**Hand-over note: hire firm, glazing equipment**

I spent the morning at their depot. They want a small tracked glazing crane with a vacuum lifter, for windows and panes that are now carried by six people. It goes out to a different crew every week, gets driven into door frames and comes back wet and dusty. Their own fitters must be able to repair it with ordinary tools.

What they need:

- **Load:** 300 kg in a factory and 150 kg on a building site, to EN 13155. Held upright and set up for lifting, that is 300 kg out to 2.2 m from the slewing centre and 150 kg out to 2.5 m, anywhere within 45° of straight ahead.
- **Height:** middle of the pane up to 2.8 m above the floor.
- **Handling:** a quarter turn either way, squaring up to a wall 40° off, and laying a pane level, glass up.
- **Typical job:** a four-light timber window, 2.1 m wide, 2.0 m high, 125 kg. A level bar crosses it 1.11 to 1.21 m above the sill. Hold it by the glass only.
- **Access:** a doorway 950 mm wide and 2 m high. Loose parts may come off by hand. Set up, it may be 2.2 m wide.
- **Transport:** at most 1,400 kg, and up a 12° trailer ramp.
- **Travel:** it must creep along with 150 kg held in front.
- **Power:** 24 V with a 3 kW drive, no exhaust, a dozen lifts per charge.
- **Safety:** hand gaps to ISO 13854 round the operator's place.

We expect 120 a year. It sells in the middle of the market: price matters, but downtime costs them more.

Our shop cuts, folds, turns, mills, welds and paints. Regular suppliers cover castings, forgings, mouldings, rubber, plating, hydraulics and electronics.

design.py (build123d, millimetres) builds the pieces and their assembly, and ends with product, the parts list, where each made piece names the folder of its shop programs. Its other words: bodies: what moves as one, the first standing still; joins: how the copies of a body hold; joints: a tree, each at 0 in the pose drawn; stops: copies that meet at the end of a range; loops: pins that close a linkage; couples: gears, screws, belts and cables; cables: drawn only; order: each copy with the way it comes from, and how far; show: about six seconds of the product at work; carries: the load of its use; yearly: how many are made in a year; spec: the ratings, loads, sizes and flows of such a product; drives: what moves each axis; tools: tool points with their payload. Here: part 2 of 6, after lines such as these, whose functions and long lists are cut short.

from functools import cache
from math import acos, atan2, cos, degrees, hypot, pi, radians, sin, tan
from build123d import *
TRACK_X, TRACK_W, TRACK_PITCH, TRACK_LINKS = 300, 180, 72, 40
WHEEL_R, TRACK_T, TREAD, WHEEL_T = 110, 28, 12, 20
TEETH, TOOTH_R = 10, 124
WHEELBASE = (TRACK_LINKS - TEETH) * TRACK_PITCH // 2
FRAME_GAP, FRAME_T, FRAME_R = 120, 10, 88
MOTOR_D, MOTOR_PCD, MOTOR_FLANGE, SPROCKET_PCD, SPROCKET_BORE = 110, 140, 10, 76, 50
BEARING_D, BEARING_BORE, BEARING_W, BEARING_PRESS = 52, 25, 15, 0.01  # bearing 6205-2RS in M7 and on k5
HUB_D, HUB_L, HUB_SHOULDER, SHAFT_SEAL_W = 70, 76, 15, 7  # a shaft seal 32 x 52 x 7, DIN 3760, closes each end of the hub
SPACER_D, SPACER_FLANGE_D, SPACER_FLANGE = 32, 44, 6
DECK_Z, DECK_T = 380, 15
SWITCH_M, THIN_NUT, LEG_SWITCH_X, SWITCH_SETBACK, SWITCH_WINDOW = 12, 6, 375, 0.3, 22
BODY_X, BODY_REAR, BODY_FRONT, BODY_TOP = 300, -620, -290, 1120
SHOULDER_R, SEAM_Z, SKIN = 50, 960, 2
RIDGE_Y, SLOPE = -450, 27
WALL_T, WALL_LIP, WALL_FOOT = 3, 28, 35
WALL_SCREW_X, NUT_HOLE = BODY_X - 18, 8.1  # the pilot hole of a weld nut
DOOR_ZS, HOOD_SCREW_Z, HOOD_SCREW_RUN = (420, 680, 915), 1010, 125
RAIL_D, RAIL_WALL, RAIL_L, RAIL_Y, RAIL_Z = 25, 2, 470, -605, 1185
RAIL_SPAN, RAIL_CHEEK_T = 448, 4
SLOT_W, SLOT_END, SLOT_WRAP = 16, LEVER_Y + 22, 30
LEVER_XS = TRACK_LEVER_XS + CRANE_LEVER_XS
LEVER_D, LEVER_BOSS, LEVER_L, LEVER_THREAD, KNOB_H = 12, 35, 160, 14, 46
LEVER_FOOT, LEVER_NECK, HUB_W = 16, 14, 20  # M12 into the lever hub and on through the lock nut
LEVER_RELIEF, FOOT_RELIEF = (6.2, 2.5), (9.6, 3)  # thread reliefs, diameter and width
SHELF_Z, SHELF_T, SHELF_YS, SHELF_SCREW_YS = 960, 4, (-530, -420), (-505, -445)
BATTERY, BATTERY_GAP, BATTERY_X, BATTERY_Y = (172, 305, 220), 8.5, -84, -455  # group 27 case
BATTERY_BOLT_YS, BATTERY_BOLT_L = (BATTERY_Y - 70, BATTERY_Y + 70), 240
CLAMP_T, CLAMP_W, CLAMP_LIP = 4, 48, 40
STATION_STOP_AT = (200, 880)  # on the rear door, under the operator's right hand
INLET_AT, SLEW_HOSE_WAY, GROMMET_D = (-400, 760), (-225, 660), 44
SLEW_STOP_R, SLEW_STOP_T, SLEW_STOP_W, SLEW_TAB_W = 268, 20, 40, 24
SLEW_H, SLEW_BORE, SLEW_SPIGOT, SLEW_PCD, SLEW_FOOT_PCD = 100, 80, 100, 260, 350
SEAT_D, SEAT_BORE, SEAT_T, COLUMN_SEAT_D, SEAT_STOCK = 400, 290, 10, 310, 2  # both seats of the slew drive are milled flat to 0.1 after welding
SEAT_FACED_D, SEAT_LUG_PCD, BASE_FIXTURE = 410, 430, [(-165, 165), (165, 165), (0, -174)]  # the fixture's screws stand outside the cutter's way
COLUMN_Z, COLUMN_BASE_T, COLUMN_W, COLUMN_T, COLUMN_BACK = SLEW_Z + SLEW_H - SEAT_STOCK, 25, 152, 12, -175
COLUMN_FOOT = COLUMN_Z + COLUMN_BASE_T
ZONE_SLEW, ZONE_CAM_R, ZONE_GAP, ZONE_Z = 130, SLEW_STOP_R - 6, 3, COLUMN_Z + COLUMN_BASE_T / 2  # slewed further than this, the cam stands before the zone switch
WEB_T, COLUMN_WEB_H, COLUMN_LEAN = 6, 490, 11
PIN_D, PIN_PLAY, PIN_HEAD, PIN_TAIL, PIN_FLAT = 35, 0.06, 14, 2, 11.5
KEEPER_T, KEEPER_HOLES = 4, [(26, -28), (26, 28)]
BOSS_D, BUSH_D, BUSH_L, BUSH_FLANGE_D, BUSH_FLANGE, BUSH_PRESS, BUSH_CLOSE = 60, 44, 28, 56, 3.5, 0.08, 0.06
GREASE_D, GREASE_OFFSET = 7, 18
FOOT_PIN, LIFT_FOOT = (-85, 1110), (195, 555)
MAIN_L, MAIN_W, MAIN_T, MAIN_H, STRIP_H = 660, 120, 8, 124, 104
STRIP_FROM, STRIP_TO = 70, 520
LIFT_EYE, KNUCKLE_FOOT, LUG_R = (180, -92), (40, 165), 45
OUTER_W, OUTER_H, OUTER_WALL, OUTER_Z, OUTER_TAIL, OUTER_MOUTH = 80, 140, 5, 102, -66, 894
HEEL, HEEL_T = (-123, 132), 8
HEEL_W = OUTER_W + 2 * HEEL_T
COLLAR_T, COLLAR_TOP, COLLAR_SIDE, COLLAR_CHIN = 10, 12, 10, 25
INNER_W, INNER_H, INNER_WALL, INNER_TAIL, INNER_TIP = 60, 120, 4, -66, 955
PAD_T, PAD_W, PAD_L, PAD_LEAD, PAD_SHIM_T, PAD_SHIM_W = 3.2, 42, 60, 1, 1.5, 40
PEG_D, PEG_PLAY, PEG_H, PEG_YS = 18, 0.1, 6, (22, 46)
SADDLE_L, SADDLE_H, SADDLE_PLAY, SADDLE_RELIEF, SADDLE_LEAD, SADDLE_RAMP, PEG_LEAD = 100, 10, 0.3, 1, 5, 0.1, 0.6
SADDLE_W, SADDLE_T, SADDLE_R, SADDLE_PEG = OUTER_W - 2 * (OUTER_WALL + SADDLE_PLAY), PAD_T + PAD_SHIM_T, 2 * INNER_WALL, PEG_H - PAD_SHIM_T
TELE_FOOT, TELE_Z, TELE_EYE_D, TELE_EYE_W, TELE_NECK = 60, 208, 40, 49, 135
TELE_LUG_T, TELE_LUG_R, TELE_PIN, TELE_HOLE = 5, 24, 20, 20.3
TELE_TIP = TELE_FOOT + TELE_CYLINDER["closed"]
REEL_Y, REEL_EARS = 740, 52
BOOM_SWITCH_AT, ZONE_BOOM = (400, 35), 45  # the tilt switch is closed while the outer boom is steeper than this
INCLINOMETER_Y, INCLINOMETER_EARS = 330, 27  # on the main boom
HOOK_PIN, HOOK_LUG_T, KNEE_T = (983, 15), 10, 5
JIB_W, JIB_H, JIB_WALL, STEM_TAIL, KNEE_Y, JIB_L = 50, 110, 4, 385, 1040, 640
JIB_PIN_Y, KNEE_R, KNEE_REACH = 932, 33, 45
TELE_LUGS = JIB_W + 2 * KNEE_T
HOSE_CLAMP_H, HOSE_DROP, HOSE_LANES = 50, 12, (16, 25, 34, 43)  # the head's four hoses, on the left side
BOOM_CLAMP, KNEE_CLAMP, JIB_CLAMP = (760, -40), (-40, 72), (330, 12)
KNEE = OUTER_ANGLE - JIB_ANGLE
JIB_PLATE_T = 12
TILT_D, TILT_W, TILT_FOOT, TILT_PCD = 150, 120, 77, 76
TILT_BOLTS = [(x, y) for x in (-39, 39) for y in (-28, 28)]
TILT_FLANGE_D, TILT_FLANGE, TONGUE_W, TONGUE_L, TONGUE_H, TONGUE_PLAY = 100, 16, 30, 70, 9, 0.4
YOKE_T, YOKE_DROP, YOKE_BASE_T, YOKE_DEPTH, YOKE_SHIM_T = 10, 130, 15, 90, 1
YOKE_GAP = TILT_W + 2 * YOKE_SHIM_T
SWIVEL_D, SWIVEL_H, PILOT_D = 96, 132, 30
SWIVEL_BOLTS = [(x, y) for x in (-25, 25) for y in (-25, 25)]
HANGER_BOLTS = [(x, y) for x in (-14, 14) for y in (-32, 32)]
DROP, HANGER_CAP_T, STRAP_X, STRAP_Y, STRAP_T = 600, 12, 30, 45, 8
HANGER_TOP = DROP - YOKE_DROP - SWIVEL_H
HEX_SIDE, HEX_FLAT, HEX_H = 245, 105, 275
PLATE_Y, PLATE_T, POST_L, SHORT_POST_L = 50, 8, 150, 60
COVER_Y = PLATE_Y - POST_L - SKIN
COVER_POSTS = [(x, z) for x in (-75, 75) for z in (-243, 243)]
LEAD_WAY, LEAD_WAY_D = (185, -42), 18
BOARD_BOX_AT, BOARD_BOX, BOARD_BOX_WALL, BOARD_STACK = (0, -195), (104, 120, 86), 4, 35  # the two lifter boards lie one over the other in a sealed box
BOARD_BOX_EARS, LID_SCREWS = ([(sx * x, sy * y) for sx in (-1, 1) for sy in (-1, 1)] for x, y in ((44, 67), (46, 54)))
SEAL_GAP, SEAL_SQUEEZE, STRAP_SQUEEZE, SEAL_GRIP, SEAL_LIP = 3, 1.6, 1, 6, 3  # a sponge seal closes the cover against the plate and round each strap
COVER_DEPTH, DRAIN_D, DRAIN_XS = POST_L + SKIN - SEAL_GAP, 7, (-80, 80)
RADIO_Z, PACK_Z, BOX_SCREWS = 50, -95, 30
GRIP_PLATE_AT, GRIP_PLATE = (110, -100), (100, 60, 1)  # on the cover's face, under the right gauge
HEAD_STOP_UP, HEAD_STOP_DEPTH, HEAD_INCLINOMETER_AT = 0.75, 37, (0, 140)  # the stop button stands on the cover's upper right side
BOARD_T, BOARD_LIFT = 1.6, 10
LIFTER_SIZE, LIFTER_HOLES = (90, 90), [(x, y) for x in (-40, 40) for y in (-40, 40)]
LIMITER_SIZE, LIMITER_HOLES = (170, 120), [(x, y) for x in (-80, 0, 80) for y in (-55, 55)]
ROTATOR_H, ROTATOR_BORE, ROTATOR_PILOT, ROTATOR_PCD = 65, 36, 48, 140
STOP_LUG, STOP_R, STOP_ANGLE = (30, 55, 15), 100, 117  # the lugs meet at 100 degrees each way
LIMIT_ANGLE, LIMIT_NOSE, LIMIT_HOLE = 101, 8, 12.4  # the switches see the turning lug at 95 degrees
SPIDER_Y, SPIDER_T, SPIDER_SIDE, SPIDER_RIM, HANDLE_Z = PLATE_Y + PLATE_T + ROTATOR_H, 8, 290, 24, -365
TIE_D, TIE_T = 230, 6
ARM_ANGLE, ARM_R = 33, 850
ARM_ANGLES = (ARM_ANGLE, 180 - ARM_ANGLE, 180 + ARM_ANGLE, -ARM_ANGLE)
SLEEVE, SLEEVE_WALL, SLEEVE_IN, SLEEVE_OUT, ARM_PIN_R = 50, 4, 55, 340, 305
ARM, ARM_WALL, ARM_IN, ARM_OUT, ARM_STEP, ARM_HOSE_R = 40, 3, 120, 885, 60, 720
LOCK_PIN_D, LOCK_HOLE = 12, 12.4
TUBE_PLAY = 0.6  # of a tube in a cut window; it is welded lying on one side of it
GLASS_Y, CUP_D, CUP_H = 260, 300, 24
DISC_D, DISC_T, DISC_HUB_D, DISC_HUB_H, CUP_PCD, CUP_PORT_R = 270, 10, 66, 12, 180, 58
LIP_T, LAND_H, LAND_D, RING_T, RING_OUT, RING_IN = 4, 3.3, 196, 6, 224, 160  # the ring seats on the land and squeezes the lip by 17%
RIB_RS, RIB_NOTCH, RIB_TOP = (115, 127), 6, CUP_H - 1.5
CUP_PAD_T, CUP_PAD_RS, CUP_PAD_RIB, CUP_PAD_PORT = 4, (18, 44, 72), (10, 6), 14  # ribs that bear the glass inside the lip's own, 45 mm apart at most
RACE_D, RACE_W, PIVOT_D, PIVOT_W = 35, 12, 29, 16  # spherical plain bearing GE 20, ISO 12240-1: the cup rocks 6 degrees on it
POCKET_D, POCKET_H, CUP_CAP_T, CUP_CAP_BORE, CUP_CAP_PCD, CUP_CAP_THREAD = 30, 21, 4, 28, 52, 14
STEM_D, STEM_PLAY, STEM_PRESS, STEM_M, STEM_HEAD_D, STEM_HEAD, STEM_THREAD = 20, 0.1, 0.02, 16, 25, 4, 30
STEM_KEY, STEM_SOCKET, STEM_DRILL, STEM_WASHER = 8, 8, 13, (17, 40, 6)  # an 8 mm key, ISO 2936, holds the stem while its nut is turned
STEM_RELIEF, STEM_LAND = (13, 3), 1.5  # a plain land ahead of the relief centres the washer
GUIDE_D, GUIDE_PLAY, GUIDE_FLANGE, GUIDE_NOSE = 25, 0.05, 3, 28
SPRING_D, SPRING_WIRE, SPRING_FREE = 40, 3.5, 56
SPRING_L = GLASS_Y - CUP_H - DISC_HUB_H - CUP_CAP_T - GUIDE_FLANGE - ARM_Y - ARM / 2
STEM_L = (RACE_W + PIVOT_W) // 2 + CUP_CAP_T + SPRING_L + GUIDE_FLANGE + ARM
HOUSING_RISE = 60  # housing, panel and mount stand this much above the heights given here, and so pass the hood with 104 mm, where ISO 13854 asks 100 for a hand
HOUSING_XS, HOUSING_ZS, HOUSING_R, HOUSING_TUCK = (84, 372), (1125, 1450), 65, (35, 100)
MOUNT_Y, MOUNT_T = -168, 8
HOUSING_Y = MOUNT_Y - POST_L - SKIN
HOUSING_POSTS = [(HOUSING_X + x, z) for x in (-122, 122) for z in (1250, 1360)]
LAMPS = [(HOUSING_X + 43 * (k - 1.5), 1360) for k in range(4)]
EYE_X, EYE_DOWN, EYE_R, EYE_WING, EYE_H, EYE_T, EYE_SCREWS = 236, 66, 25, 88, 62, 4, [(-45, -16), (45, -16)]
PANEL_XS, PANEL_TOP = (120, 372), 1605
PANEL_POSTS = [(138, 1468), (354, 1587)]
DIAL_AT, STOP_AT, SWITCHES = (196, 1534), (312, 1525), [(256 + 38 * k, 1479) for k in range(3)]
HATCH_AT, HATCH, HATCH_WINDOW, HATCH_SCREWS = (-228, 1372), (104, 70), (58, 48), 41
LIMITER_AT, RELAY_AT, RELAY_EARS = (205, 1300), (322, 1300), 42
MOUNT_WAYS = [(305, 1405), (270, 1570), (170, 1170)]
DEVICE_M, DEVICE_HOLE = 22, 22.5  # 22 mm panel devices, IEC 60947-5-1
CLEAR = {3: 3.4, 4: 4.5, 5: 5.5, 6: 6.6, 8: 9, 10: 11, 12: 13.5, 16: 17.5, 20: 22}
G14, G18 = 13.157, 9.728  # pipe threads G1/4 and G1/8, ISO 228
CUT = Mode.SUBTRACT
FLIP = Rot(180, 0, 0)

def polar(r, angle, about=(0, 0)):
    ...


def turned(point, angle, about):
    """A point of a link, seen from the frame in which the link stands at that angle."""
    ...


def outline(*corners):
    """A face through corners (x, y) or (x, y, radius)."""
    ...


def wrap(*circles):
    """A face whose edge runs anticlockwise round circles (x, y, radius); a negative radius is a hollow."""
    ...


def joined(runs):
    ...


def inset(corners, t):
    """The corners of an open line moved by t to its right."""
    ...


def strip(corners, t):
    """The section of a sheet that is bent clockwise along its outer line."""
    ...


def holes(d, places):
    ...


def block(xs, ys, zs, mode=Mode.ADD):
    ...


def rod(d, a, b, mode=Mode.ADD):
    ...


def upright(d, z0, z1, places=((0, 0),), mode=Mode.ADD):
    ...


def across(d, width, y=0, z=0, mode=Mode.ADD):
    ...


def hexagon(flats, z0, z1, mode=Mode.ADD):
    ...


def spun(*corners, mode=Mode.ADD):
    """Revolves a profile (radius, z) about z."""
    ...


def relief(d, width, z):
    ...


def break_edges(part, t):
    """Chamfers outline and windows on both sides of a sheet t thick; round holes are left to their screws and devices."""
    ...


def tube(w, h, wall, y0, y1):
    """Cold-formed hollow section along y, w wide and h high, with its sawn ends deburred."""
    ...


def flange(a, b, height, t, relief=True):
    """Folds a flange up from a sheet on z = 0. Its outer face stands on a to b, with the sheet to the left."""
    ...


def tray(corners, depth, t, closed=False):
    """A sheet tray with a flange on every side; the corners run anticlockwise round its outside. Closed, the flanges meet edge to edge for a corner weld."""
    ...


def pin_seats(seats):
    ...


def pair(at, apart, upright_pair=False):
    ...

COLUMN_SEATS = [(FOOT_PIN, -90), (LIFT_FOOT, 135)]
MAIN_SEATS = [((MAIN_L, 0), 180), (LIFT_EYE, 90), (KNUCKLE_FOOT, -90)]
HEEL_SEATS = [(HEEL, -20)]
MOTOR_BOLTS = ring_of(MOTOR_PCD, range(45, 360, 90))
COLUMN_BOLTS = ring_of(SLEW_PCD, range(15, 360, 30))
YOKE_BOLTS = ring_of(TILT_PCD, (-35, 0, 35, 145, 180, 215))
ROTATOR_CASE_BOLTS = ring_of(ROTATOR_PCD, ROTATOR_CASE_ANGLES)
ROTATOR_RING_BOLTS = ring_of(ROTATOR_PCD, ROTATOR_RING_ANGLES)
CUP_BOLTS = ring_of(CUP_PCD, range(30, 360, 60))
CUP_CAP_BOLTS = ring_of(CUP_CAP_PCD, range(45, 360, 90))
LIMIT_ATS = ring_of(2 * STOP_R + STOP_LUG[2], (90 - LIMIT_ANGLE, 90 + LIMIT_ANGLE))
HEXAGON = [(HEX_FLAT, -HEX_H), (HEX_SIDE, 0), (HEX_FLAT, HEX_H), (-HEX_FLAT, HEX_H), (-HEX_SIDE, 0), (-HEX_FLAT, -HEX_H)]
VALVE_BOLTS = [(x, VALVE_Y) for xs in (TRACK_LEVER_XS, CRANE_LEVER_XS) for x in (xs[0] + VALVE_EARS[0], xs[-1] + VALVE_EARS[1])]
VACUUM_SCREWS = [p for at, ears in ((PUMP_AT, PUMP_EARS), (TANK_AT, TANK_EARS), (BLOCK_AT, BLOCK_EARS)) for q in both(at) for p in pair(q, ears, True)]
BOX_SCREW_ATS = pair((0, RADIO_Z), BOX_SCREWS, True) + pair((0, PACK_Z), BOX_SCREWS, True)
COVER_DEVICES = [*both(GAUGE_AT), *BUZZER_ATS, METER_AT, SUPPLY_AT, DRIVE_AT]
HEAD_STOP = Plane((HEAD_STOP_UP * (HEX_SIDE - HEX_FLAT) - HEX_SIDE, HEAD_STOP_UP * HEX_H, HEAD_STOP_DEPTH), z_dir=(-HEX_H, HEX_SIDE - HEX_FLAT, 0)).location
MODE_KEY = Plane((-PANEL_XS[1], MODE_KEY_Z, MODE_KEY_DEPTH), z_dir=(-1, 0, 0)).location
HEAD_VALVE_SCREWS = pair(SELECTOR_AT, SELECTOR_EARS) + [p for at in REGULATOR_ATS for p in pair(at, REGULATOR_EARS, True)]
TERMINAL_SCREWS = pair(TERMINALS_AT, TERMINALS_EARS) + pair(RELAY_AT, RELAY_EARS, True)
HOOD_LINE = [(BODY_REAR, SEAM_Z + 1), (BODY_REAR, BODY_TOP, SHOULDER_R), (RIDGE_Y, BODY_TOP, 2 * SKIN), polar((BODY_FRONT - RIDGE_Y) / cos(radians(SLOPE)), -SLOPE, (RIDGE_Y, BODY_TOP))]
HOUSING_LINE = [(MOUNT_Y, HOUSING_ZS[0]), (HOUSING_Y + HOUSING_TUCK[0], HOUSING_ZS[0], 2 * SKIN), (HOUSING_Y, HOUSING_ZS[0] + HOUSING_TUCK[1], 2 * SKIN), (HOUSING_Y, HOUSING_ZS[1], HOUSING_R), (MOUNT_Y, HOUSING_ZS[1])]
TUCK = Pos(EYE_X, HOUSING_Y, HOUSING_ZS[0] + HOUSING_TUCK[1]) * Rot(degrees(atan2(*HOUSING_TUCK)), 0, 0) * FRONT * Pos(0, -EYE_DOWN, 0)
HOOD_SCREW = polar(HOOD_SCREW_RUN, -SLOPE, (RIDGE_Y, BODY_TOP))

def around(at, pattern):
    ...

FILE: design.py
def make_rear_door():
    with BuildPart() as part:
        with BuildSketch():
            add(outline((-BODY_X, DECK_Z + 1, 3), (BODY_X, DECK_Z + 1, 3), (BODY_X, SEAM_Z - 2, 3), (-BODY_X, SEAM_Z - 2, 3)))
            holes(CLEAR[6], [(s * WALL_SCREW_X, z) for s in (-1, 1) for z in DOOR_ZS])
            holes(DEVICE_HOLE, [STATION_STOP_AT])
            with Locations((0, 690)), GridLocations(150, 20, 3, 5):
                SlotOverall(120, 8, mode=CUT)  # battery vents
        extrude(amount=SKIN)
    return part.part


def hood_sheet():
    with BuildPart() as part:
        extrude(Plane.YZ.offset(-BODY_X) * strip(HOOD_LINE, SKIN), 2 * BODY_X)
        for s in (-1, 1):
            x = s * WALL_SCREW_X
            rod(CLEAR[6], (x, BODY_REAR, HOOD_SCREW_Z), (x, BODY_REAR + SKIN, HOOD_SCREW_Z), CUT)
            rod(CLEAR[6], (x, *polar(1, 90 - SLOPE, HOOD_SCREW)), (x, *polar(SKIN + 1, -90 - SLOPE, HOOD_SCREW)), CUT)
    return part.part


def make_hood():
    """The levers' slots run from the top on round the shoulder."""
    centre, reach = (BODY_REAR + SHOULDER_R, BODY_TOP - SHOULDER_R), 2 * SHOULDER_R
    end = polar(reach, 90 + SLOT_WRAP, centre)
    with BuildPart() as part:
        add(hood_sheet())
        for x in LEVER_XS:
            extrude(Plane.YZ.offset(x) * outline(centre, (SLOT_END, centre[1]), (SLOT_END, end[1]), end), SLOT_W / 2, both=True, mode=CUT)
            rod(SLOT_W, (x, *centre), (x, *end), CUT)
            upright(SLOT_W, centre[1], end[1], [(x, SLOT_END)], CUT)
        break_edges(part, SKIN)
    return part.part


def make_rail_cheek():
    centre = (BODY_REAR + SHOULDER_R, BODY_TOP - SHOULDER_R)
    with BuildPart() as part:
        with BuildSketch():
            add(wrap((*polar(SHOULDER_R, 165, centre), 0), (centre[0], centre[1] + 20, 0), (centre[0], BODY_TOP, 0), (RIDGE_Y - 40, BODY_TOP, 0), (RIDGE_Y - 40, BODY_TOP + 12, 0), (RAIL_Y, RAIL_Z, 18)))
            holes(2 * SHOULDER_R, [centre])
            holes(RAIL_D + TUBE_PLAY, [(RAIL_Y, RAIL_Z + TUBE_PLAY / 2)])
        extrude(amount=RAIL_CHEEK_T)
    return part.part


def make_guard_rail():
    with BuildPart() as part:
        rod(RAIL_D, (0, -RAIL_L / 2, 0), (0, RAIL_L / 2, 0))
        rod(RAIL_D - 2 * RAIL_WALL, (0, -RAIL_L / 2, 0), (0, RAIL_L / 2, 0), CUT)
    return part.part


def make_valve_shelf():
    """Lies on its back: the flanges point down in the machine."""
    half, (y0, y1) = BODY_X - WALL_T, SHELF_YS
    with BuildPart() as part:
        extrude(Plane.XZ.offset(y0) * strip([(half, 42), (half, 0, 2 * SHELF_T + 1), (-half, 0, 2 * SHELF_T + 1), (-half, 42)], SHELF_T), y1 - y0)
        upright(CLEAR[8], 0, SHELF_T, [(x, -y) for x, y in VALVE_BOLTS], CUT)
        for y in SHELF_SCREW_YS:
            across(NUT_HOLE, 2 * half, -y, 26, CUT)
    return part.part


def make_battery_clamp():
    """A cross whose four ends hook over the two batteries; it lies on its back."""
    reach, side = (BATTERY[0] + BATTERY_GAP / 2, BATTERY[1] / 2), CLAMP_W / 2
    with BuildPart() as part:
        with BuildSketch():
            for k, r in enumerate(reach):
                Rectangle(2 * (r + 0.5 - CLAMP_T), CLAMP_W, rotation=90 * k)
            holes(CLEAR[8], [(0, y - BATTERY_Y) for y in BATTERY_BOLT_YS])
        extrude(amount=CLAMP_T)
        for k, r in enumerate(reach * 2):
            flange(*[turned((r + 0.5 + CLAMP_T, s * side), 90 * k, (0, 0)) for s in (-1, 1)], CLAMP_LIP, CLAMP_T, relief=False)
    return part.part


def make_lever():
    with BuildPart() as part:
        spun((0, -LEVER_FOOT), (LEVER_D / 2 - 1.2, -LEVER_FOOT), (LEVER_D / 2, 1.2 - LEVER_FOOT), (LEVER_D / 2, LEVER_L), (4, LEVER_L),
             (4, LEVER_L + LEVER_THREAD - 0.8), (3.2, LEVER_L + LEVER_THREAD), (0, LEVER_L + LEVER_THREAD))
        relief(*FOOT_RELIEF, LEVER_NECK)
        relief(*LEVER_RELIEF, LEVER_L)
    return part.part


# ---------------------------------------------------------------- column
def make_column_base():
    """Its front edge is the cam of the zone switch."""
    cam = [Vector(polar(ZONE_CAM_R, 90 + s * (180 - ZONE_SLEW))) for s in (-1, 0, 1)]
    with BuildPart() as part:
        with BuildSketch():
            add(wrap((0, 0, COLUMN_SEAT_D / 2 + 5), (-70, COLUMN_BACK + 10, 20), (70, COLUMN_BACK + 10, 20)))
            add(joined([[Vector()], cam]))
            RectangleRounded(SLEW_TAB_W, SLEW_STOP_R + SLEW_STOP_T, 3, align=(Align.CENTER, Align.MIN))
            Circle(SLEW_SPIGOT / 2 + 0.2, mode=CUT)
            holes(CLEAR[12], COLUMN_BOLTS)
            holes(CLEAR[6], BASE_FIXTURE)
        extrude(amount=COLUMN_BASE_T)
        upright(COLUMN_SEAT_D, 0, SEAT_STOCK, mode=CUT)
    return part.part


def make_column_cheek():
    with BuildPart() as part:
        with BuildSketch():
            add(wrap((COLUMN_BACK, COLUMN_FOOT, 0), (LIFT_FOOT[0] + LUG_R, COLUMN_FOOT, 0), (*LIFT_FOOT, LUG_R + 3), (200, 770, -150), (*FOOT_PIN, 60), (COLUMN_BACK + 60, FOOT_PIN[1] - 70, 60)))
            pin_seats(COLUMN_SEATS)
        extrude(amount=COLUMN_T)
    return part.part


def make_column_web():
    with BuildPart() as part:
        with BuildSketch():
            Rectangle(COLUMN_W - 2 * COLUMN_T, COLUMN_WEB_H, align=(Align.CENTER, Align.MIN))
            with Locations((0, 160), (0, 380)):
                SlotOverall(110, 64, rotation=90, mode=CUT)  # hose ways
        extrude(amount=WEB_T)
    return part.part


def make_housing_mount():
    cheek, (x0, x1), (z0, z1) = COLUMN_W / 2, HOUSING_XS, HOUSING_ZS
    with BuildPart() as part:
        with BuildSketch():
            add(outline((cheek, 860 - HOUSING_RISE), (cheek + 25, 860 - HOUSING_RISE, 5), (215, z0, 20), (x1, z0, 3), (x1, PANEL_TOP, 3), (PANEL_XS[0], PANEL_TOP, 3),
                        (PANEL_XS[0], z1), (x0, z1, 3), (x0, 1050 - HOUSING_RISE), (cheek, 1040 - HOUSING_RISE)))
            holes(6, HOUSING_POSTS + PANEL_POSTS + HEAD_VALVE_SCREWS)
            holes(5, TERMINAL_SCREWS)
            holes(3, around(LIMITER_AT, LIMITER_HOLES))
            holes(GROMMET_D, MOUNT_WAYS)
        extrude(amount=MOUNT_T)
    return part.part


def housing_sheet():
    x0, x1 = HOUSING_XS
    with BuildPart() as part:
        extrude(Plane.YZ.offset(x0) * strip(HOUSING_LINE, SKIN), x1 - x0)
        for d, places in ((DEVICE_HOLE, LAMPS), (CLEAR[6], HOUSING_POSTS)):
            for x, z in places:
                rod(d, (x, HOUSING_Y, z), (x, HOUSING_Y + SKIN, z), CUT)
        with Locations(TUCK):
            upright(CLEAR[4], 1, -SKIN - 1, EYE_SCREWS, CUT)
    return part.part


def make_eye_plate():
    """An eye with two horns, on which the radio control hangs by its strap."""
    with BuildPart() as part:
        with BuildSketch():
            add(outline((-40, -EYE_H, 6), (40, -EYE_H, 6), (EYE_WING + 4, 4, 3), (-EYE_WING - 4, 4, 3)))
            Circle(EYE_R)
            Circle(EYE_R - 11, mode=CUT)
            holes(4, EYE_SCREWS)
        extrude(amount=EYE_T)
    return part.part


def make_housing_shell():
    with BuildPart() as part:
        add(housing_sheet())
        break_edges(part, SKIN)
    return part.part


def make_housing_side():
    with BuildPart() as part:
        extrude(outline(*inset(HOUSING_LINE, SKIN)), SKIN)
    return part.part


def make_hatch_side():
    with BuildPart() as part:
        with BuildSketch():
            add(outline(*inset(HOUSING_LINE, SKIN)))
            with Locations(HATCH_AT):
                RectangleRounded(*HATCH_WINDOW, 6, mode=CUT)
            holes(NUT_HOLE, pair(HATCH_AT, HATCH_SCREWS))
        extrude(amount=SKIN)
    return part.part


def make_hatch():
    with BuildPart() as part:
        with BuildSketch():
            RectangleRounded(*HATCH, 10)
            holes(CLEAR[6], pair((0, 0), HATCH_SCREWS))
        extrude(amount=SKIN)
    return part.part


def make_instrument_panel():
    """Lies on its face; x is mirrored, as it is seen from inside."""
    x0, x1 = PANEL_XS
    with BuildPart() as part:
        tray([(-x1, HOUSING_ZS[1]), (-x0, HOUSING_ZS[1]), (-x0, PANEL_TOP), (-x1, PANEL_TOP)], SHORT_POST_L + SKIN, SKIN)
        upright(DEVICE_HOLE, 0, SKIN, [(-x, z) for x, z in (DIAL_AT, STOP_AT, *SWITCHES)], CUT)
        upright(CLEAR[6], 0, SKIN, [(-x, z) for x, z in PANEL_POSTS], CUT)
        with Locations(MODE_KEY):
            upright(DEVICE_HOLE, 1, -SKIN - 1, mode=CUT)
    return part.part


# ---------------------------------------------------------------- pins and bushes
def pivot_pin(width):
    """A pin for a fork of that outer width, with its keeper slot and grease way."""
    grease = width / 2 - GREASE_OFFSET
    with BuildPart() as part:
        upright(PIN_D - PIN_PLAY, -PIN_HEAD, width + PIN_TAIL)
        chamfer(part.edges().filter_by(GeomType.CIRCLE), 1.5)
        block((PIN_FLAT, PIN_D), (-PIN_D, PIN_D), (-KEEPER_T - 0.3, 0), CUT)
        upright(8, -PIN_HEAD, 8 - PIN_HEAD, mode=CUT)
        upright(GREASE_D, -PIN_HEAD, grease + 4, mode=CUT)
        rod(4, (0, 0, grease), (PIN_D, 0, grease), CUT)
    return part.part


def make_column_pin():
    return pivot_pin(COLUMN_W)


def make_boom_pin():
    return pivot_pin(MAIN_W)


def make_heel_pin():
    return pivot_pin(HEEL_W)


def make_keeper():
    with BuildPart() as part:
        with BuildSketch():
            add(outline((PIN_FLAT + 0.3, -40, 3), (40, -40, 8), (40, 40, 8), (PIN_FLAT + 0.3, 40, 3)))
            holes(CLEAR[8], KEEPER_HOLES)
        extrude(amount=KEEPER_T)
    return part.part


def boss(width):
    with BuildPart() as part:
        upright(BOSS_D, 0, width)
        Hole(BUSH_D / 2)
        chamfer(part.edges().filter_by(GeomType.CIRCLE), 1)
    return part.part


def make_foot_boss():
    return boss(MAIN_W)


def make_knuckle_boss():
    return boss(HEEL_W)


def make_bush():
    bore, seat, rim = (PIN_D + BUSH_CLOSE) / 2, (BUSH_D + BUSH_PRESS) / 2, BUSH_FLANGE_D / 2
    with BuildPart() as part:
        spun((bore + 0.5, -BUSH_FLANGE), (rim, -BUSH_FLANGE), (rim, 0), (seat, 0), (seat, BUSH_L - 1), (seat - 0.5, BUSH_L), (bore + 0.5, BUSH_L), (bore, BUSH_L - 0.5), (bore, 0.5 - BUSH_FLANGE))
    return part.part


# ---------------------------------------------------------------- booms
def make_main_boom_side():
    half = MAIN_H / 2
    with BuildPart() as part:
        with BuildSketch():
            add(wrap((0, 0, 55), (*LIFT_EYE, LUG_R), (370, -half - 200, -200), (STRIP_TO, 40 - half, 40), (MAIN_L, 0, 50), (STRIP_TO, half - 40, 40), (240, half + 110, -110), (*KNUCKLE_FOOT, LUG_R + 3)))
            Circle(BOSS_D / 2 + 0.2, mode=CUT)
            pin_seats(MAIN_SEATS)
            holes(5, pair((INCLINOMETER_Y, 0), INCLINOMETER_EARS))
        extrude(amount=MAIN_T)
    return part.part


def make_main_boom_strip():
    with BuildPart() as part:
        with BuildSketch():
            Rectangle(MAIN_W - 2 * MAIN_T, STRIP_TO - STRIP_FROM, align=(Align.CENTER, Align.MIN))
        extrude(amount=WEB_T)
    return part.part


def make_heel_cheek():
    with BuildPart() as part:
        with BuildSketch():
            add(wrap((0, 0, LUG_R), (230, OUTER_Z - 12, 20), (230, OUTER_Z + 12, 20), (*HEEL, LUG_R + 3)))
            Circle(BOSS_D / 2 + 0.2, mode=CUT)
            pin_seats(HEEL_SEATS)
        extrude(amount=HEEL_T)
    return part.part


def peg_holes(w, h, ys):
    for y in ys:
        across(PEG_D, w, y, mode=CUT)
        upright(PEG_D, -h, h, [(0, y)], CUT)


def make_outer_boom():
    with BuildPart() as part:
        tube(OUTER_W, OUTER_H, OUTER_WALL, OUTER_TAIL, OUTER_MOUTH)
        peg_holes(OUTER_W, OUTER_H, [OUTER_MOUTH - y for y in PEG_YS])
        for s in (-1, 1):
            rod(6, (0, REEL_Y + s * REEL_EARS, 0), (OUTER_W, REEL_Y + s * REEL_EARS, 0), CUT)
        for at in pair(BOOM_SWITCH_AT, INCLINOMETER_EARS):
            rod(5, (0, *at), (OUTER_W, *at), CUT)
        rod(6, (0, *BOOM_CLAMP), (-OUTER_W, *BOOM_CLAMP), CUT)
    return part.part


def make_boom_collar():
    side, top, chin = OUTER_W / 2 + COLLAR_SIDE, OUTER_H / 2 + COLLAR_TOP, OUTER_H / 2 + COLLAR_CHIN
    with BuildPart() as part:
        with BuildSketch():
            add(outline((-side, -chin, 30), (side, -chin, 30), (side, top, 20), (-side, top, 20)))
            with Locations((0, -TUBE_PLAY / 2)):
                RectangleRounded(OUTER_W + TUBE_PLAY, OUTER_H + TUBE_PLAY, 2 * OUTER_WALL, mode=CUT)
        extrude(amount=COLLAR_T)
    return part.part


def make_barrel_lug():
    height = TELE_Z - OUTER_Z - OUTER_H / 2
    with BuildPart() as part:
        with BuildSketch():
            add(wrap((-45, -height, 0), (45, -height, 0), (0, 0, TELE_LUG_R)))
            Circle(TELE_HOLE / 2, mode=CUT)
        extrude(amount=TELE_LUG_T)
    return part.part


def make_hook_lug():
    height = OUTER_Z - JIB_H / 2 - HOOK_PIN[1]
    with BuildPart() as part:
        with BuildSketch():
            add(wrap((0, 0, 15), (22, height, 0), (-22, height, 0)))
            Circle(10.3 / 2, mode=CUT)
        extrude(amount=HOOK_LUG_T)
    return part.part


def make_inner_boom():
    with BuildPart() as part:
        tube(INNER_W, INNER_H, INNER_WALL, INNER_TAIL, INNER_TIP)
        peg_holes(INNER_W, INNER_H, [INNER_TAIL + y for y in PEG_YS])
        across(LOCK_HOLE, INNER_W, JIB_PIN_Y, mode=CUT)
    return part.part


def make_wear_pad():
    """Lies on its sliding face, pegs up."""
    with BuildPart() as part:
        Box(PAD_W, PAD_L, PAD_T, align=(Align.CENTER, Align.MIN, Align.MIN))
        chamfer(part.edges().group_by(Axis.Z)[0].filter_by(Axis.X), PAD_LEAD)
        upright(PEG_D - PEG_PLAY, PAD_T, PAD_T + PEG_H, [(0, y) for y in PEG_YS])
    return part.part


def saddle():
    """Lies on its back. Its hollows take the inner boom's corners, its floor stays clear of the flat between them, and its flanks lean on the outer boom's sides."""
    foot = (Align.CENTER, Align.MIN)
    with BuildSketch(Plane.XZ.offset(-SADDLE_L)) as section:
        Rectangle(SADDLE_W, SADDLE_H, align=foot)
        chamfer(section.vertices().group_by(Axis.Y)[0], OUTER_WALL)
        with Locations((0, SADDLE_T)):
            RectangleRounded(INNER_W, INNER_H, SADDLE_R, align=foot, mode=CUT)
        with Locations((0, SADDLE_T - SADDLE_RELIEF)):
            Rectangle(INNER_W - 2 * SADDLE_R, SADDLE_H, align=foot, mode=CUT)
    extrude(section.sketch, SADDLE_L)


def make_mouth_saddle():
    """Pegged into the outer boom's floor; the inner boom slides in its hollows, which have a lead-in at each end."""
    z, drop = SADDLE_T + SADDLE_R, 2 * SADDLE_LEAD * SADDLE_RAMP
    with BuildPart() as part:
        saddle()
        for end, inward in ((0, SADDLE_LEAD), (SADDLE_L, -SADDLE_LEAD)):
            for x, y in pair((0, end + inward), INNER_W / 2 - SADDLE_R):
                rod(2 * SADDLE_R, (x, y + 2 * inward, z + drop), (x, y - 2 * inward, z - drop), CUT)
        upright(PEG_D - PEG_PLAY, -SADDLE_PEG, 0, [(0, y) for y in PEG_YS])
        chamfer(part.edges().group_by(Axis.Z)[0], PEG_LEAD)
    return part.part


def make_tail_saddle():
    """Pegged into the inner boom's top; its back slides under the outer boom's roof."""
    with BuildPart() as part:
        saddle()
        for end, inward in ((0, PAD_LEAD), (SADDLE_L, -PAD_LEAD)):
            extrude(Plane.YZ * outline((end, 0), (end + inward, 0), (end, PAD_LEAD)), SADDLE_W / 2, both=True, mode=CUT)
        upright(PEG_D - PEG_PLAY, SADDLE_T - SADDLE_RELIEF, SADDLE_T + SADDLE_PEG, [(0, y) for y in PEG_YS])
        chamfer(part.edges().filter_by(lambda edge: edge.is_closed).group_by(Axis.Z)[-1], PEG_LEAD)
    return part.part


def make_pad_shim():
    with BuildPart() as part:
        with BuildSketch():
            RectangleRounded(PAD_SHIM_W, PAD_L, 2, align=(Align.CENTER, Align.MIN))
            holes(PEG_D + 0.4, [(0, y) for y in PEG_YS])
        extrude(amount=PAD_SHIM_T)
    return part.part


def make_jib_stem():
    with BuildPart() as part:
        tube(JIB_W, JIB_H, JIB_WALL, STEM_TAIL, KNEE_Y + JIB_H)
        split(bisect_by=Plane((0, KNEE_Y, 0), z_dir=(0, *polar(1, -KNEE / 2))), keep=Keep.BOTTOM)
        across(LOCK_HOLE, JIB_W, JIB_PIN_Y, mode=CUT)
    return part.part


def make_jib_tube():
    with BuildPart() as part:
        tube(JIB_W, JIB_H, JIB_WALL, -JIB_H, JIB_L - TILT_FOOT - JIB_PLATE_T)
        split(bisect_by=Plane((0, 0, 0), z_dir=(0, *polar(1, KNEE / 2))), keep=Keep.TOP)
        rod(6, (0, *JIB_CLAMP), (-JIB_W, *JIB_CLAMP), CUT)
    return part.part


def make_knee_plate():
    """Straps the mitre, and rises to the telescope's rod eye."""
    eye = (TELE_TIP - KNEE_Y, TELE_Z - OUTER_Z)
    with BuildPart() as part:
        with BuildSketch():
            add(wrap((-KNEE_REACH, 0, KNEE_R), (*polar(KNEE_REACH, -KNEE), KNEE_R), (*eye, TELE_LUG_R)))
            holes(TELE_HOLE, [eye])
            holes(6, [KNEE_CLAMP])
        extrude(amount=KNEE_T)
    return part.part


def make_jib_plate():
    with BuildPart() as part:
        with BuildSketch():
            RectangleRounded(TILT_W - 8, JIB_H + 10, 10)
            holes(CLEAR[10], TILT_BOLTS)
            Circle(PILOT_D / 2 + 0.2, mode=CUT)
        extrude(amount=JIB_PLATE_T)
    return part.part


# ---------------------------------------------------------------- head
def make_yoke_cheek():
    """The flared slot slides up over the tilt shaft's tongue, which locates it and takes the torque."""
    half, end = (TONGUE_W + TONGUE_PLAY) / 2, TONGUE_L / 2
    with BuildPart() as part:
        with BuildSketch():
            add(wrap((-YOKE_DEPTH / 2, -YOKE_DROP, 0), (YOKE_DEPTH / 2, -YOKE_DROP, 0), (0, 0, TILT_FLANGE_D / 2 + 5)))
            add(outline((-half, -end, 1), (half, -end, 1), (half, end + 5), (half + 6, end + 25), (-half - 6, end + 25), (-half, end + 5)), mode=CUT)
            holes(CLEAR[10], YOKE_BOLTS)
        extrude(amount=YOKE_T)
    return part.part


def make_yoke_shim():
    """Drops in over the tongue, and fills the room that lets the welded yoke go on."""
    with BuildPart() as part:
        with BuildSketch():
            Circle(TILT_FLANGE_D / 2)
            with Locations((0, TONGUE_L / 2)):
                RectangleRounded(TONGUE_W + TONGUE_PLAY, TILT_FLANGE_D, 1, align=(Align.CENTER, Align.MAX), mode=CUT)
            holes(CLEAR[10], YOKE_BOLTS)
        extrude(amount=YOKE_SHIM_T)
    return part.part


def make_yoke_base():
    with BuildPart() as part:
        with BuildSketch():
            Rectangle(YOKE_GAP, YOKE_DEPTH)
            holes(CLEAR[10], SWIVEL_BOLTS)
            Circle(PILOT_D / 2 + 0.2, mode=CUT)
        extrude(amount=YOKE_BASE_T)
    return part.part


def make_hanger_cap():
    with BuildPart() as part:
        with BuildSketch():
            RectangleRounded(SWIVEL_D, 2 * PLATE_Y, 12)
            holes(CLEAR[10], HANGER_BOLTS)
            Circle(PILOT_D / 2 + 0.2, mode=CUT)
        extrude(amount=HANGER_CAP_T)
    return part.part


def make_hanger_strap():
    top = HANGER_TOP - HANGER_CAP_T
    with BuildPart() as part:
        extrude(outline((-STRAP_Y, top), (-STRAP_Y, 200, 100), (25, -105, 10), (PLATE_Y, -105), (PLATE_Y, HEX_H + 10, 20), (STRAP_Y, top)), STRAP_T)
    return part.part


def make_unit_plate():
    with BuildPart() as part:
        with BuildSketch():
            add(outline(*[(*corner, 4) for corner in HEXAGON]))
            Circle(ROTATOR_PILOT / 2 + 0.2, mode=CUT)
            holes(CLEAR[8], ROTATOR_CASE_BOLTS)
            holes(6, COVER_POSTS)
            holes(5, VACUUM_SCREWS + pair(HEAD_INCLINOMETER_AT, INCLINOMETER_EARS, True) + around(BOARD_BOX_AT, BOARD_BOX_EARS))
            holes(LIMIT_HOLE, LIMIT_ATS)
            holes(LEAD_WAY_D, [LEAD_WAY])
        extrude(amount=PLATE_T)
    return part.part


def make_stop_lug():
    with BuildPart() as part:
        Box(*STOP_LUG, align=(Align.CENTER, Align.MIN, Align.MIN))
    return part.part


def strap_slots(margin, proud, top, mode):
    """The room of each strap in the cover's top flange, wider by a margin."""
    for s in (-1, 1):
        block((s * (STRAP_X - margin), s * (STRAP_X + STRAP_T + margin)), (HEX_H - SKIN - proud, HEX_H + proud), (-STRAP_Y - COVER_Y - margin, top), mode)

def make_unit_cover():
    """Lies on its face; x is mirrored, as it is seen from inside. Its six corners are welded shut."""
    with BuildPart() as part:
        tray(HEXAGON, COVER_DEPTH, SKIN, closed=True)
        strap_slots(SEAL_GAP, 1, COVER_DEPTH, CUT)
        for x in DRAIN_XS:
            rod(DRAIN_D, (x, -HEX_H, COVER_DEPTH / 2), (x, SKIN - HEX_H, COVER_DEPTH / 2), CUT)  # drains
        upright(CLEAR[6], 0, SKIN, COVER_POSTS, CUT)
        upright(CLEAR[5], 0, SKIN, BOX_SCREW_ATS, CUT)
        upright(DEVICE_HOLE, 0, SKIN, [(-x, z) for x, z in COVER_DEVICES], CUT)
        upright(26, 0, SKIN, [(0, RADIO_Z), (0, PACK_Z)], CUT)  # leads of the two boxes
        with Locations(HEAD_STOP):
            upright(DEVICE_HOLE, 1, -SKIN - 1, mode=CUT)
    return part.part


def make_grip_plate():
    """Engraved "Pane to lie level: grip it within 50 mm of its centre"; the letters are not drawn."""
    with BuildPart() as part:
        with BuildSketch():
            RectangleRounded(*GRIP_PLATE[:2], 4)
        extrude(amount=GRIP_PLATE[2])
    return part.part


def make_spider():
    """The hub plate with its six-sided rim; the lowest bar is the guide handle."""
    rim = [(HEX_FLAT, HANDLE_Z, 25), (SPIDER_SIDE, 0, 25), (HEX_FLAT + 25, HEX_H, 25), (-HEX_FLAT - 25, HEX_H, 25), (-SPIDER_SIDE, 0, 25), (-HEX_FLAT, HANDLE_Z, 25)]
    inside = inset([c[:2] for c in (rim[-1], *rim, rim[0])], -SPIDER_RIM)[1:-1]
    with BuildPart() as part:
        with BuildSketch():
            add(outline(*rim))
            add(outline(*[(*corner, 10) for corner in inside]), mode=CUT)
            Circle(ROTATOR_PCD / 2 + 25)
            RectangleRounded(STOP_LUG[0] + 14, STOP_R + STOP_LUG[2] + 7, 6, align=(Align.CENTER, Align.MIN))  # carries the stop lug
            for angle in ARM_ANGLES[:2]:
                Rectangle(2 * SPIDER_SIDE, SLEEVE + 16, rotation=angle)
            add(outline(*rim), mode=Mode.INTERSECT)
            Circle(ROTATOR_PILOT / 2 + 0.2, mode=CUT)
            holes(CLEAR[8], ROTATOR_RING_BOLTS)
        extrude(amount=SPIDER_T)
    return part.part


def make_hub_tie():
    """Closes the hub on the glass side, so that the sleeves carry their moment across it as a box."""
    with BuildPart() as part:
        with BuildSketch():
            Circle(TIE_D / 2)
            Circle(30, mode=CUT)
            holes(18, ROTATOR_RING_BOLTS)  # ways for the key
        extrude(amount=TIE_T)
    return part.part


def make_arm_sleeve():
    with BuildPart() as part:
        tube(SLEEVE, SLEEVE, SLEEVE_WALL, SLEEVE_IN, SLEEVE_OUT)
        across(LOCK_HOLE, SLEEVE, ARM_PIN_R, mode=CUT)
    return part.part


def make_arm():
    with BuildPart() as part:
        tube(ARM, ARM, ARM_WALL, ARM_IN, ARM_OUT)
        for y in (ARM_PIN_R, ARM_PIN_R + ARM_STEP):
            across(LOCK_HOLE, ARM, y, mode=CUT)
        upright(GUIDE_D, -ARM, ARM, [(0, ARM_R)], CUT)
        upright(18, 0, ARM, [(0, ARM_HOSE_R)], CUT)  # way out for the vacuum hose
    return part.part


def make_cup_disc():
    """z points to the glass. The bearing's pocket is blind, so that no air gets in along the stem."""
    hub, rim, land, top, back = DISC_HUB_D / 2, DISC_D / 2, LAND_D / 2, DISC_T + LAND_H, -DISC_HUB_H
    seat, pocket = RACE_D / 2, POCKET_D / 2
    with BuildPart() as part:
        spun((0, back + POCKET_H), (pocket, back + POCKET_H), (pocket, back + RACE_W), (seat, back + RACE_W), (seat, back + 0.5), (seat + 0.5, back),
             (hub - 1, back), (hub, back + 1), (hub, -3), (hub + 3, 0), (rim - 2, 0), (rim, 2), (rim, DISC_T), (land, DISC_T), (land, top), (0, top))
        upright(CLEAR[6], 0, top, CUP_BOLTS, CUT)
        upright(G14, 0, top, [(CUP_PORT_R, 0)], CUT)
        upright(6, back, back + CUP_CAP_THREAD, CUP_CAP_BOLTS, CUT)
        upright(5, back, back + CUP_CAP_THREAD + 2, CUP_CAP_BOLTS, CUT)
    return part.part


def make_cup_cap():
    """Keeps the bearing in the disc; the spring bears on it and sets the cup square."""
    with BuildPart() as part:
        with BuildSketch():
            Circle(DISC_HUB_D / 2)
            Circle(CUP_CAP_BORE / 2, mode=CUT)
            holes(CLEAR[6], CUP_CAP_BOLTS)
        extrude(amount=CUP_CAP_T)
    return part.part


# The lip's section (radius, z): from the bore over the back to the tip, then back along the face to the bore; the tip meets the glass before the rib
LIP_BORE, LIP_TOP = LAND_D / 2 + 1.5, DISC_T + LIP_T
LIP_BACK = [(LIP_BORE, DISC_T), (DISC_D / 2, DISC_T), (DISC_D / 2, 4), (DISC_D / 2 + 4, 4), (DISC_D / 2 + 5, DISC_T + 3), (CUP_D / 2, CUP_H - 1.5), (CUP_D / 2, CUP_H)]
LIP_FACE = [(CUP_D / 2 - 4, CUP_H), (DISC_D / 2 - 1, LIP_TOP + 1), (RIB_RS[1], LIP_TOP), (RIB_RS[1] - 2, RIB_TOP), (RIB_RS[0] + 2, RIB_TOP), (RIB_RS[0], LIP_TOP), (LIP_BORE, LIP_TOP)]


def rib_notches(mode):
    """They let the vacuum past the rib, out to the lip."""
    for angle in range(0, 360, 60):
        with Locations(Rot(0, 0, angle)):
            block((RIB_RS[0] - 1, RIB_RS[1] + 1), (-RIB_NOTCH / 2, RIB_NOTCH / 2), (LIP_TOP + 2, CUP_H), mode)


def make_cup_lip():
    with BuildPart() as part:
        spun(*LIP_BACK, *LIP_FACE)
        rib_notches(CUT)
    return part.part


def make_cup_pad():
    """Bonded to the disc inside the lip ring, which takes its shear. Its ribs stand level with the lip's, and notches lead the vacuum past them."""
    rim, top, (foot, crest) = RING_IN / 2 - 0.2, RIB_TOP - DISC_T - LAND_H, CUP_PAD_RIB
    ribs = [corner for r in CUP_PAD_RS[::-1] for corner in ((r + foot / 2, CUP_PAD_T), (r + crest / 2, top), (r - crest / 2, top), (r - foot / 2, CUP_PAD_T))]
    with BuildPart() as part:
        spun((0, 0), (rim, 0), (rim - 0.2, CUP_PAD_T), *ribs, (0, CUP_PAD_T))
        with Locations((0, 0, top)), PolarLocations(0, 3, angular_range=180):
            Box(RING_IN, RIB_NOTCH, 6, mode=CUT)
        upright(CUP_PAD_PORT, 0, top, [(CUP_PORT_R, 0)], CUT)
    return part.part


def make_lip_ring():
    with BuildPart() as part:
        with BuildSketch():
            Circle(RING_OUT / 2)
            Circle(RING_IN / 2, mode=CUT)
            holes(6, CUP_BOLTS)
        extrude(amount=RING_T)
    return part.part


def make_cup_stem():
    """The head bears on the bearing's ball at z = 0; the nut seats on the far shoulder and leaves the arm free."""
    thread, shank, seat, head, end = STEM_M / 2, (STEM_D - STEM_PLAY) / 2, (STEM_D + STEM_PRESS) / 2, STEM_HEAD_D / 2, -STEM_L - STEM_THREAD
    with BuildPart() as part:
        spun((0, end), (thread - 1.3, end), (thread, end + 1.3), (thread, -STEM_L), (shank - 0.5, -STEM_L), (shank, 0.5 - STEM_L), (shank, -PIVOT_W - 1), (seat, -PIVOT_W),
             (seat, 0), (head, 0), (head, STEM_HEAD - 1), (head - 1, STEM_HEAD), (0, STEM_HEAD))
        relief(*STEM_RELIEF, -STEM_L - STEM_LAND - STEM_RELIEF[1])
        spun((0, end), (STEM_KEY / 2, end), (STEM_KEY / 2, end + STEM_DRILL - 0.3 * STEM_KEY), (0, end + STEM_DRILL), mode=CUT)
        hexagon(STEM_KEY + 0.1, end, end + STEM_SOCKET, CUT)
    return part.part


def make_stem_guide():
    """Passes through the arm; the spring keeps its flange down on the arm's face, at z = 0."""
    bore, body, flange, tail, nose = STEM_D / 2, (GUIDE_D - GUIDE_PLAY) / 2, SPRING_D / 2 + 1, 0.5 - ARM, GUIDE_FLANGE + GUIDE_NOSE
    with BuildPart() as part:
        spun((bore, tail), (body - 0.5, tail), (body, tail + 0.5), (body, 0), (flange, 0), (flange, GUIDE_FLANGE), (body + 3, GUIDE_FLANGE), (body + 3, nose - 1), (body + 2, nose),
             (bore + 0.5, nose), (bore, nose - 0.5))
    return part.part


def make_cup_spring():
    with BuildPart() as part:
        upright(SPRING_D, 0, SPRING_L)
        Hole(SPRING_D / 2 - SPRING_WIRE)
    return part.part


def bare_board(size, pattern):
    with BuildPart() as part:
        with BuildSketch():
            Rectangle(*size)
            holes(3.2, pattern)
        extrude(amount=BOARD_T)
    return part.part


def make_control_board():
    return bare_board(LIFTER_SIZE, LIFTER_HOLES)


def make_limiter_board():
    return bare_board(LIMITER_SIZE, LIMITER_HOLES)


# ---------------------------------------------------------------- standard parts
HEAD_D = {3: 5.5, 4: 7, 5: 8.5, 6: 10, 8: 13, 10: 16, 12: 18, 16: 24, 20: 30}
HEX = {8: (13, 5.3, 6.8), 10: (16, 6.4, 8.4), 12: (18, 7.5, 10.8), 16: (24, 10, 14.8), 20: (30, 12.5, 18), 24: (36, 15, 21.5)}  # flats, head, nut


@cache
def make_cap_screw(d, length):
    with BuildPart() as part:
        upright(HEAD_D[d], 0, d)
        upright(d, -length, 0)
        hexagon(round(0.8 * d * 2) / 2, 0.45 * d, d, CUT)
    return part.part


@cache
def make_button_screw(d, length):
    with BuildPart() as part:
        spun((0, -length), (d / 2, -length), (d / 2, 0), (0.875 * d, 0), (0.875 * d, 0.2 * d, 0.1 * d), (0.4 * d, 0.55 * d), (0, 0.55 * d))
        hexagon(0.65 * d, 0.15 * d, d, CUT)
    return part.part


@cache
def make_hex_bolt(d, length):
    with BuildPart() as part:
        hexagon(HEX[d][0], 0, HEX[d][1])
        upright(d, -length, 0)
    return part.part


@cache
def make_nut(d, locking=False):
    flats, _, height = HEX[d]
    with BuildPart() as part:
        hexagon(flats, 0, height)
        if locking:
            upright(0.94 * flats, height, height + 0.3 * d)
        Hole(d / 2)
    return part.part


@cache
def make_ring(bore, outside, height):
    with BuildPart() as part:
        upright(outside, 0, height)
        Hole(bore / 2)
    return part.part


def make_shaft_seal():
    """DIN 3760; its open side, at z = 0, faces the bearing."""
    lip, rim = SPACER_D / 2, BEARING_D / 2
    with BuildPart() as part:
        spun((rim, 0), (rim, SHAFT_SEAL_W), (lip + 1, SHAFT_SEAL_W), (lip, 2), (lip + 1, 1), (lip + 3, 1), (lip + 3, SHAFT_SEAL_W - 2), (rim - 2, SHAFT_SEAL_W - 2), (rim - 2, 0))
    return part.part


def make_low_head_screw():
    """DIN 7984, M12 x 35; on the idler its head ends flush with the track."""
    with BuildPart() as part:
        upright(18, 0, 7)
        upright(12, -35, 0)
        hexagon(8, 2, 7, CUT)
    return part.part


def make_thin_nut():
    """ISO 4035, M12 x 1."""
    with BuildPart() as part:
        hexagon(HEX[SWITCH_M][0], 0, THIN_NUT)
        Hole(SWITCH_M / 2)
    return part.part


@cache
def make_threaded_rod(d, length):
    with BuildPart() as part:
        upright(d, -length, 0)
    return part.part


def make_shoulder_screw():
    """ISO 7379, M16."""
    with BuildPart() as part:
        upright(30, 0, 14)
        upright(TELE_PIN, -TELE_LUGS, 0)
        upright(16, -TELE_LUGS - 22, 0)
        hexagon(10, 6, 14, CUT)
    return part.part


def make_cup_bearing():
    with BuildPart() as part:
        upright(RACE_D, -RACE_W / 2, RACE_W / 2)
        Sphere(PIVOT_D / 2 + 0.03, mode=CUT)
    return part.part


def make_cup_ball():
    with BuildPart() as part:
        Sphere(PIVOT_D / 2)
        upright(RACE_D, -PIVOT_W / 2, PIVOT_W / 2, mode=Mode.INTERSECT)
        Hole(STEM_D / 2)
    return part.part


def make_hose_clamp():
    with BuildPart() as part:
        block((-10, 10), (-HOSE_DROP - 8, 8), (0, HOSE_CLAMP_H))
        Hole(CLEAR[6] / 2)
        for z in HOSE_LANES:
            across(8, 20, -HOSE_DROP, z, CUT)
    return part.part


@cache
def make_post(d, length):
    """Hexagon spacer with a stud below and a tapped hole on top."""
    with BuildPart() as part:
        hexagon(HEAD_D[d], 0, length)
        upright(d, -min(2 * d, 7.5), 0)
        upright(d, length - 2.2 * d, length, mode=CUT)
    return part.part


@cache
def make_lock_pin(grip):
    """Clevis pin ISO 2341 B."""
    with BuildPart() as part:
        upright(LOCK_PIN_D, -grip - 10, 0)
        chamfer(part.edges().sort_by(Axis.Z)[0], 1.5)
        upright(20, 0, 4)
        across(3.2, 20, z=-grip - 1.8, mode=CUT)
    return part.part


def make_spring_clip():
    """R-clip DIN 11024: the straight leg lies along x, the bowed one round the pin."""
    with BuildPart() as part:
        with BuildLine():
            Line((-16, 0), (26, 0))
            ThreePointArc((26, 0), (33, 7), (26, 14))
            Spline((26, 14), (11, 6), (0, 7.5), (-9, 4.6), (-17, 8), tangents=((-1, 0), (-1, 0.6)))
        with BuildSketch(Plane.YZ.offset(-16)):
            Circle(1.4)
        sweep()
    return part.part


def make_weld_nut():
    """DIN 929, M6."""
    with BuildPart() as part:
        hexagon(11, 0, 5)
        upright(8, -0.6, 0)
        upright(6, -0.6, 5, mode=CUT)
    return part.part


def make_rail_plug():
    with BuildPart() as part:
        spun((0, -12), (RAIL_D / 2 - RAIL_WALL - 1, -12), (RAIL_D / 2 - RAIL_WALL + 0.25, -10), (RAIL_D / 2 - RAIL_WALL + 0.25, 0), (RAIL_D / 2, 0), (RAIL_D / 2, 4, 3), (0, 4))
    return part.part


def make_grommet(hole, wall):
    bore, groove, rim = hole / 2 - 3, hole / 2, hole / 2 + 2.5
    with BuildPart() as part:
        spun((bore, 3, 1), (rim, 3, 2), (rim, 0), (groove, 0), (groove, -wall), (rim, -wall), (groove - 1, -wall - 4), (bore, -wall - 4, 1))
    return part.part


def make_grease_nipple():
    """DIN 71412 A, M8 x 1."""
    with BuildPart() as part:
        hexagon(9, 0, 3.5)
        spun((0, -5.5), (4, -5.5), (4, 0), (2.4, 3.5), (2.4, 6), (3.25, 7.5), (2, 9.5), (0, 9.5))
    return part.part


# ---------------------------------------------------------------- bought units of the carrier
def track_station(k):
    """The k-th link, counted from under the sprocket: z points out of the track."""
    run, links = (TRACK_LINKS - TEETH) / 2, k % (TRACK_LINKS / 2)
    place = Pos(0, links * TRACK_PITCH, 0) if links <= run else Pos(0, WHEELBASE, 0) * Rot((links - run) * 360 / TEETH, 0, 0)
    return (Pos(0, WHEELBASE, 0) * FLIP if k >= TRACK_LINKS / 2 else Pos()) * place * Pos(0, 0, -WHEEL_R) * FLIP


def make_track():
    def loop(r):
        return Plane.YZ * wrap((0, 0, r), (WHEELBASE, 0, r))

    with BuildPart() as part:
        extrude(loop(WHEEL_R + TRACK_T), TRACK_W / 2, both=True)
        extrude(loop(WHEEL_R), TRACK_W / 2, both=True, mode=CUT)
        across(2 * TOOTH_R, WHEEL_T + 4, mode=CUT)  # round the sprocket, where the teeth stand between the links, their way is one channel
        for x in (-30, 13):
            extrude(Pos(x, 0, 0) * (loop(WHEEL_R) - loop(WHEEL_R - 20)), 17, dir=(1, 0, 0))  # guide ribs
        for k in range(TRACK_LINKS):
            with Locations(track_station(k) * Pos(0, 0, TRACK_T)):
                depth = TRACK_T + 2 if 0 < k < TRACK_LINKS - TEETH / 2 else TREAD - 2
                Box(WHEEL_T + 4, TRACK_PITCH / 2, 2 * depth, mode=CUT)  # the teeth's pockets, between the steel links
        with Locations(*[track_station(k + side / 2) * Pos((side - 0.5) * (TRACK_W / 2 + 30), 0, TRACK_T) for k in range(TRACK_LINKS) for side in (0, 1)]):
            Box(TRACK_W / 2 - 10, 28, 2 * TREAD, mode=CUT)
    return part.part


def make_wheel_motor():
    face = -FRAME_GAP / 2
    with BuildPart() as part:
        upright(MOTOR_D, face - 180, face)
        chamfer(part.edges().sort_by(Axis.Z)[0], 4)
        upright(MOTOR_PCD + 24, face, face + MOTOR_FLANGE)
        upright(90, face, -30.2)
        upright(CLEAR[10], face, face + MOTOR_FLANGE, MOTOR_BOLTS, CUT)
        upright(40.1, face - 40, 0, mode=CUT)
    return part.part
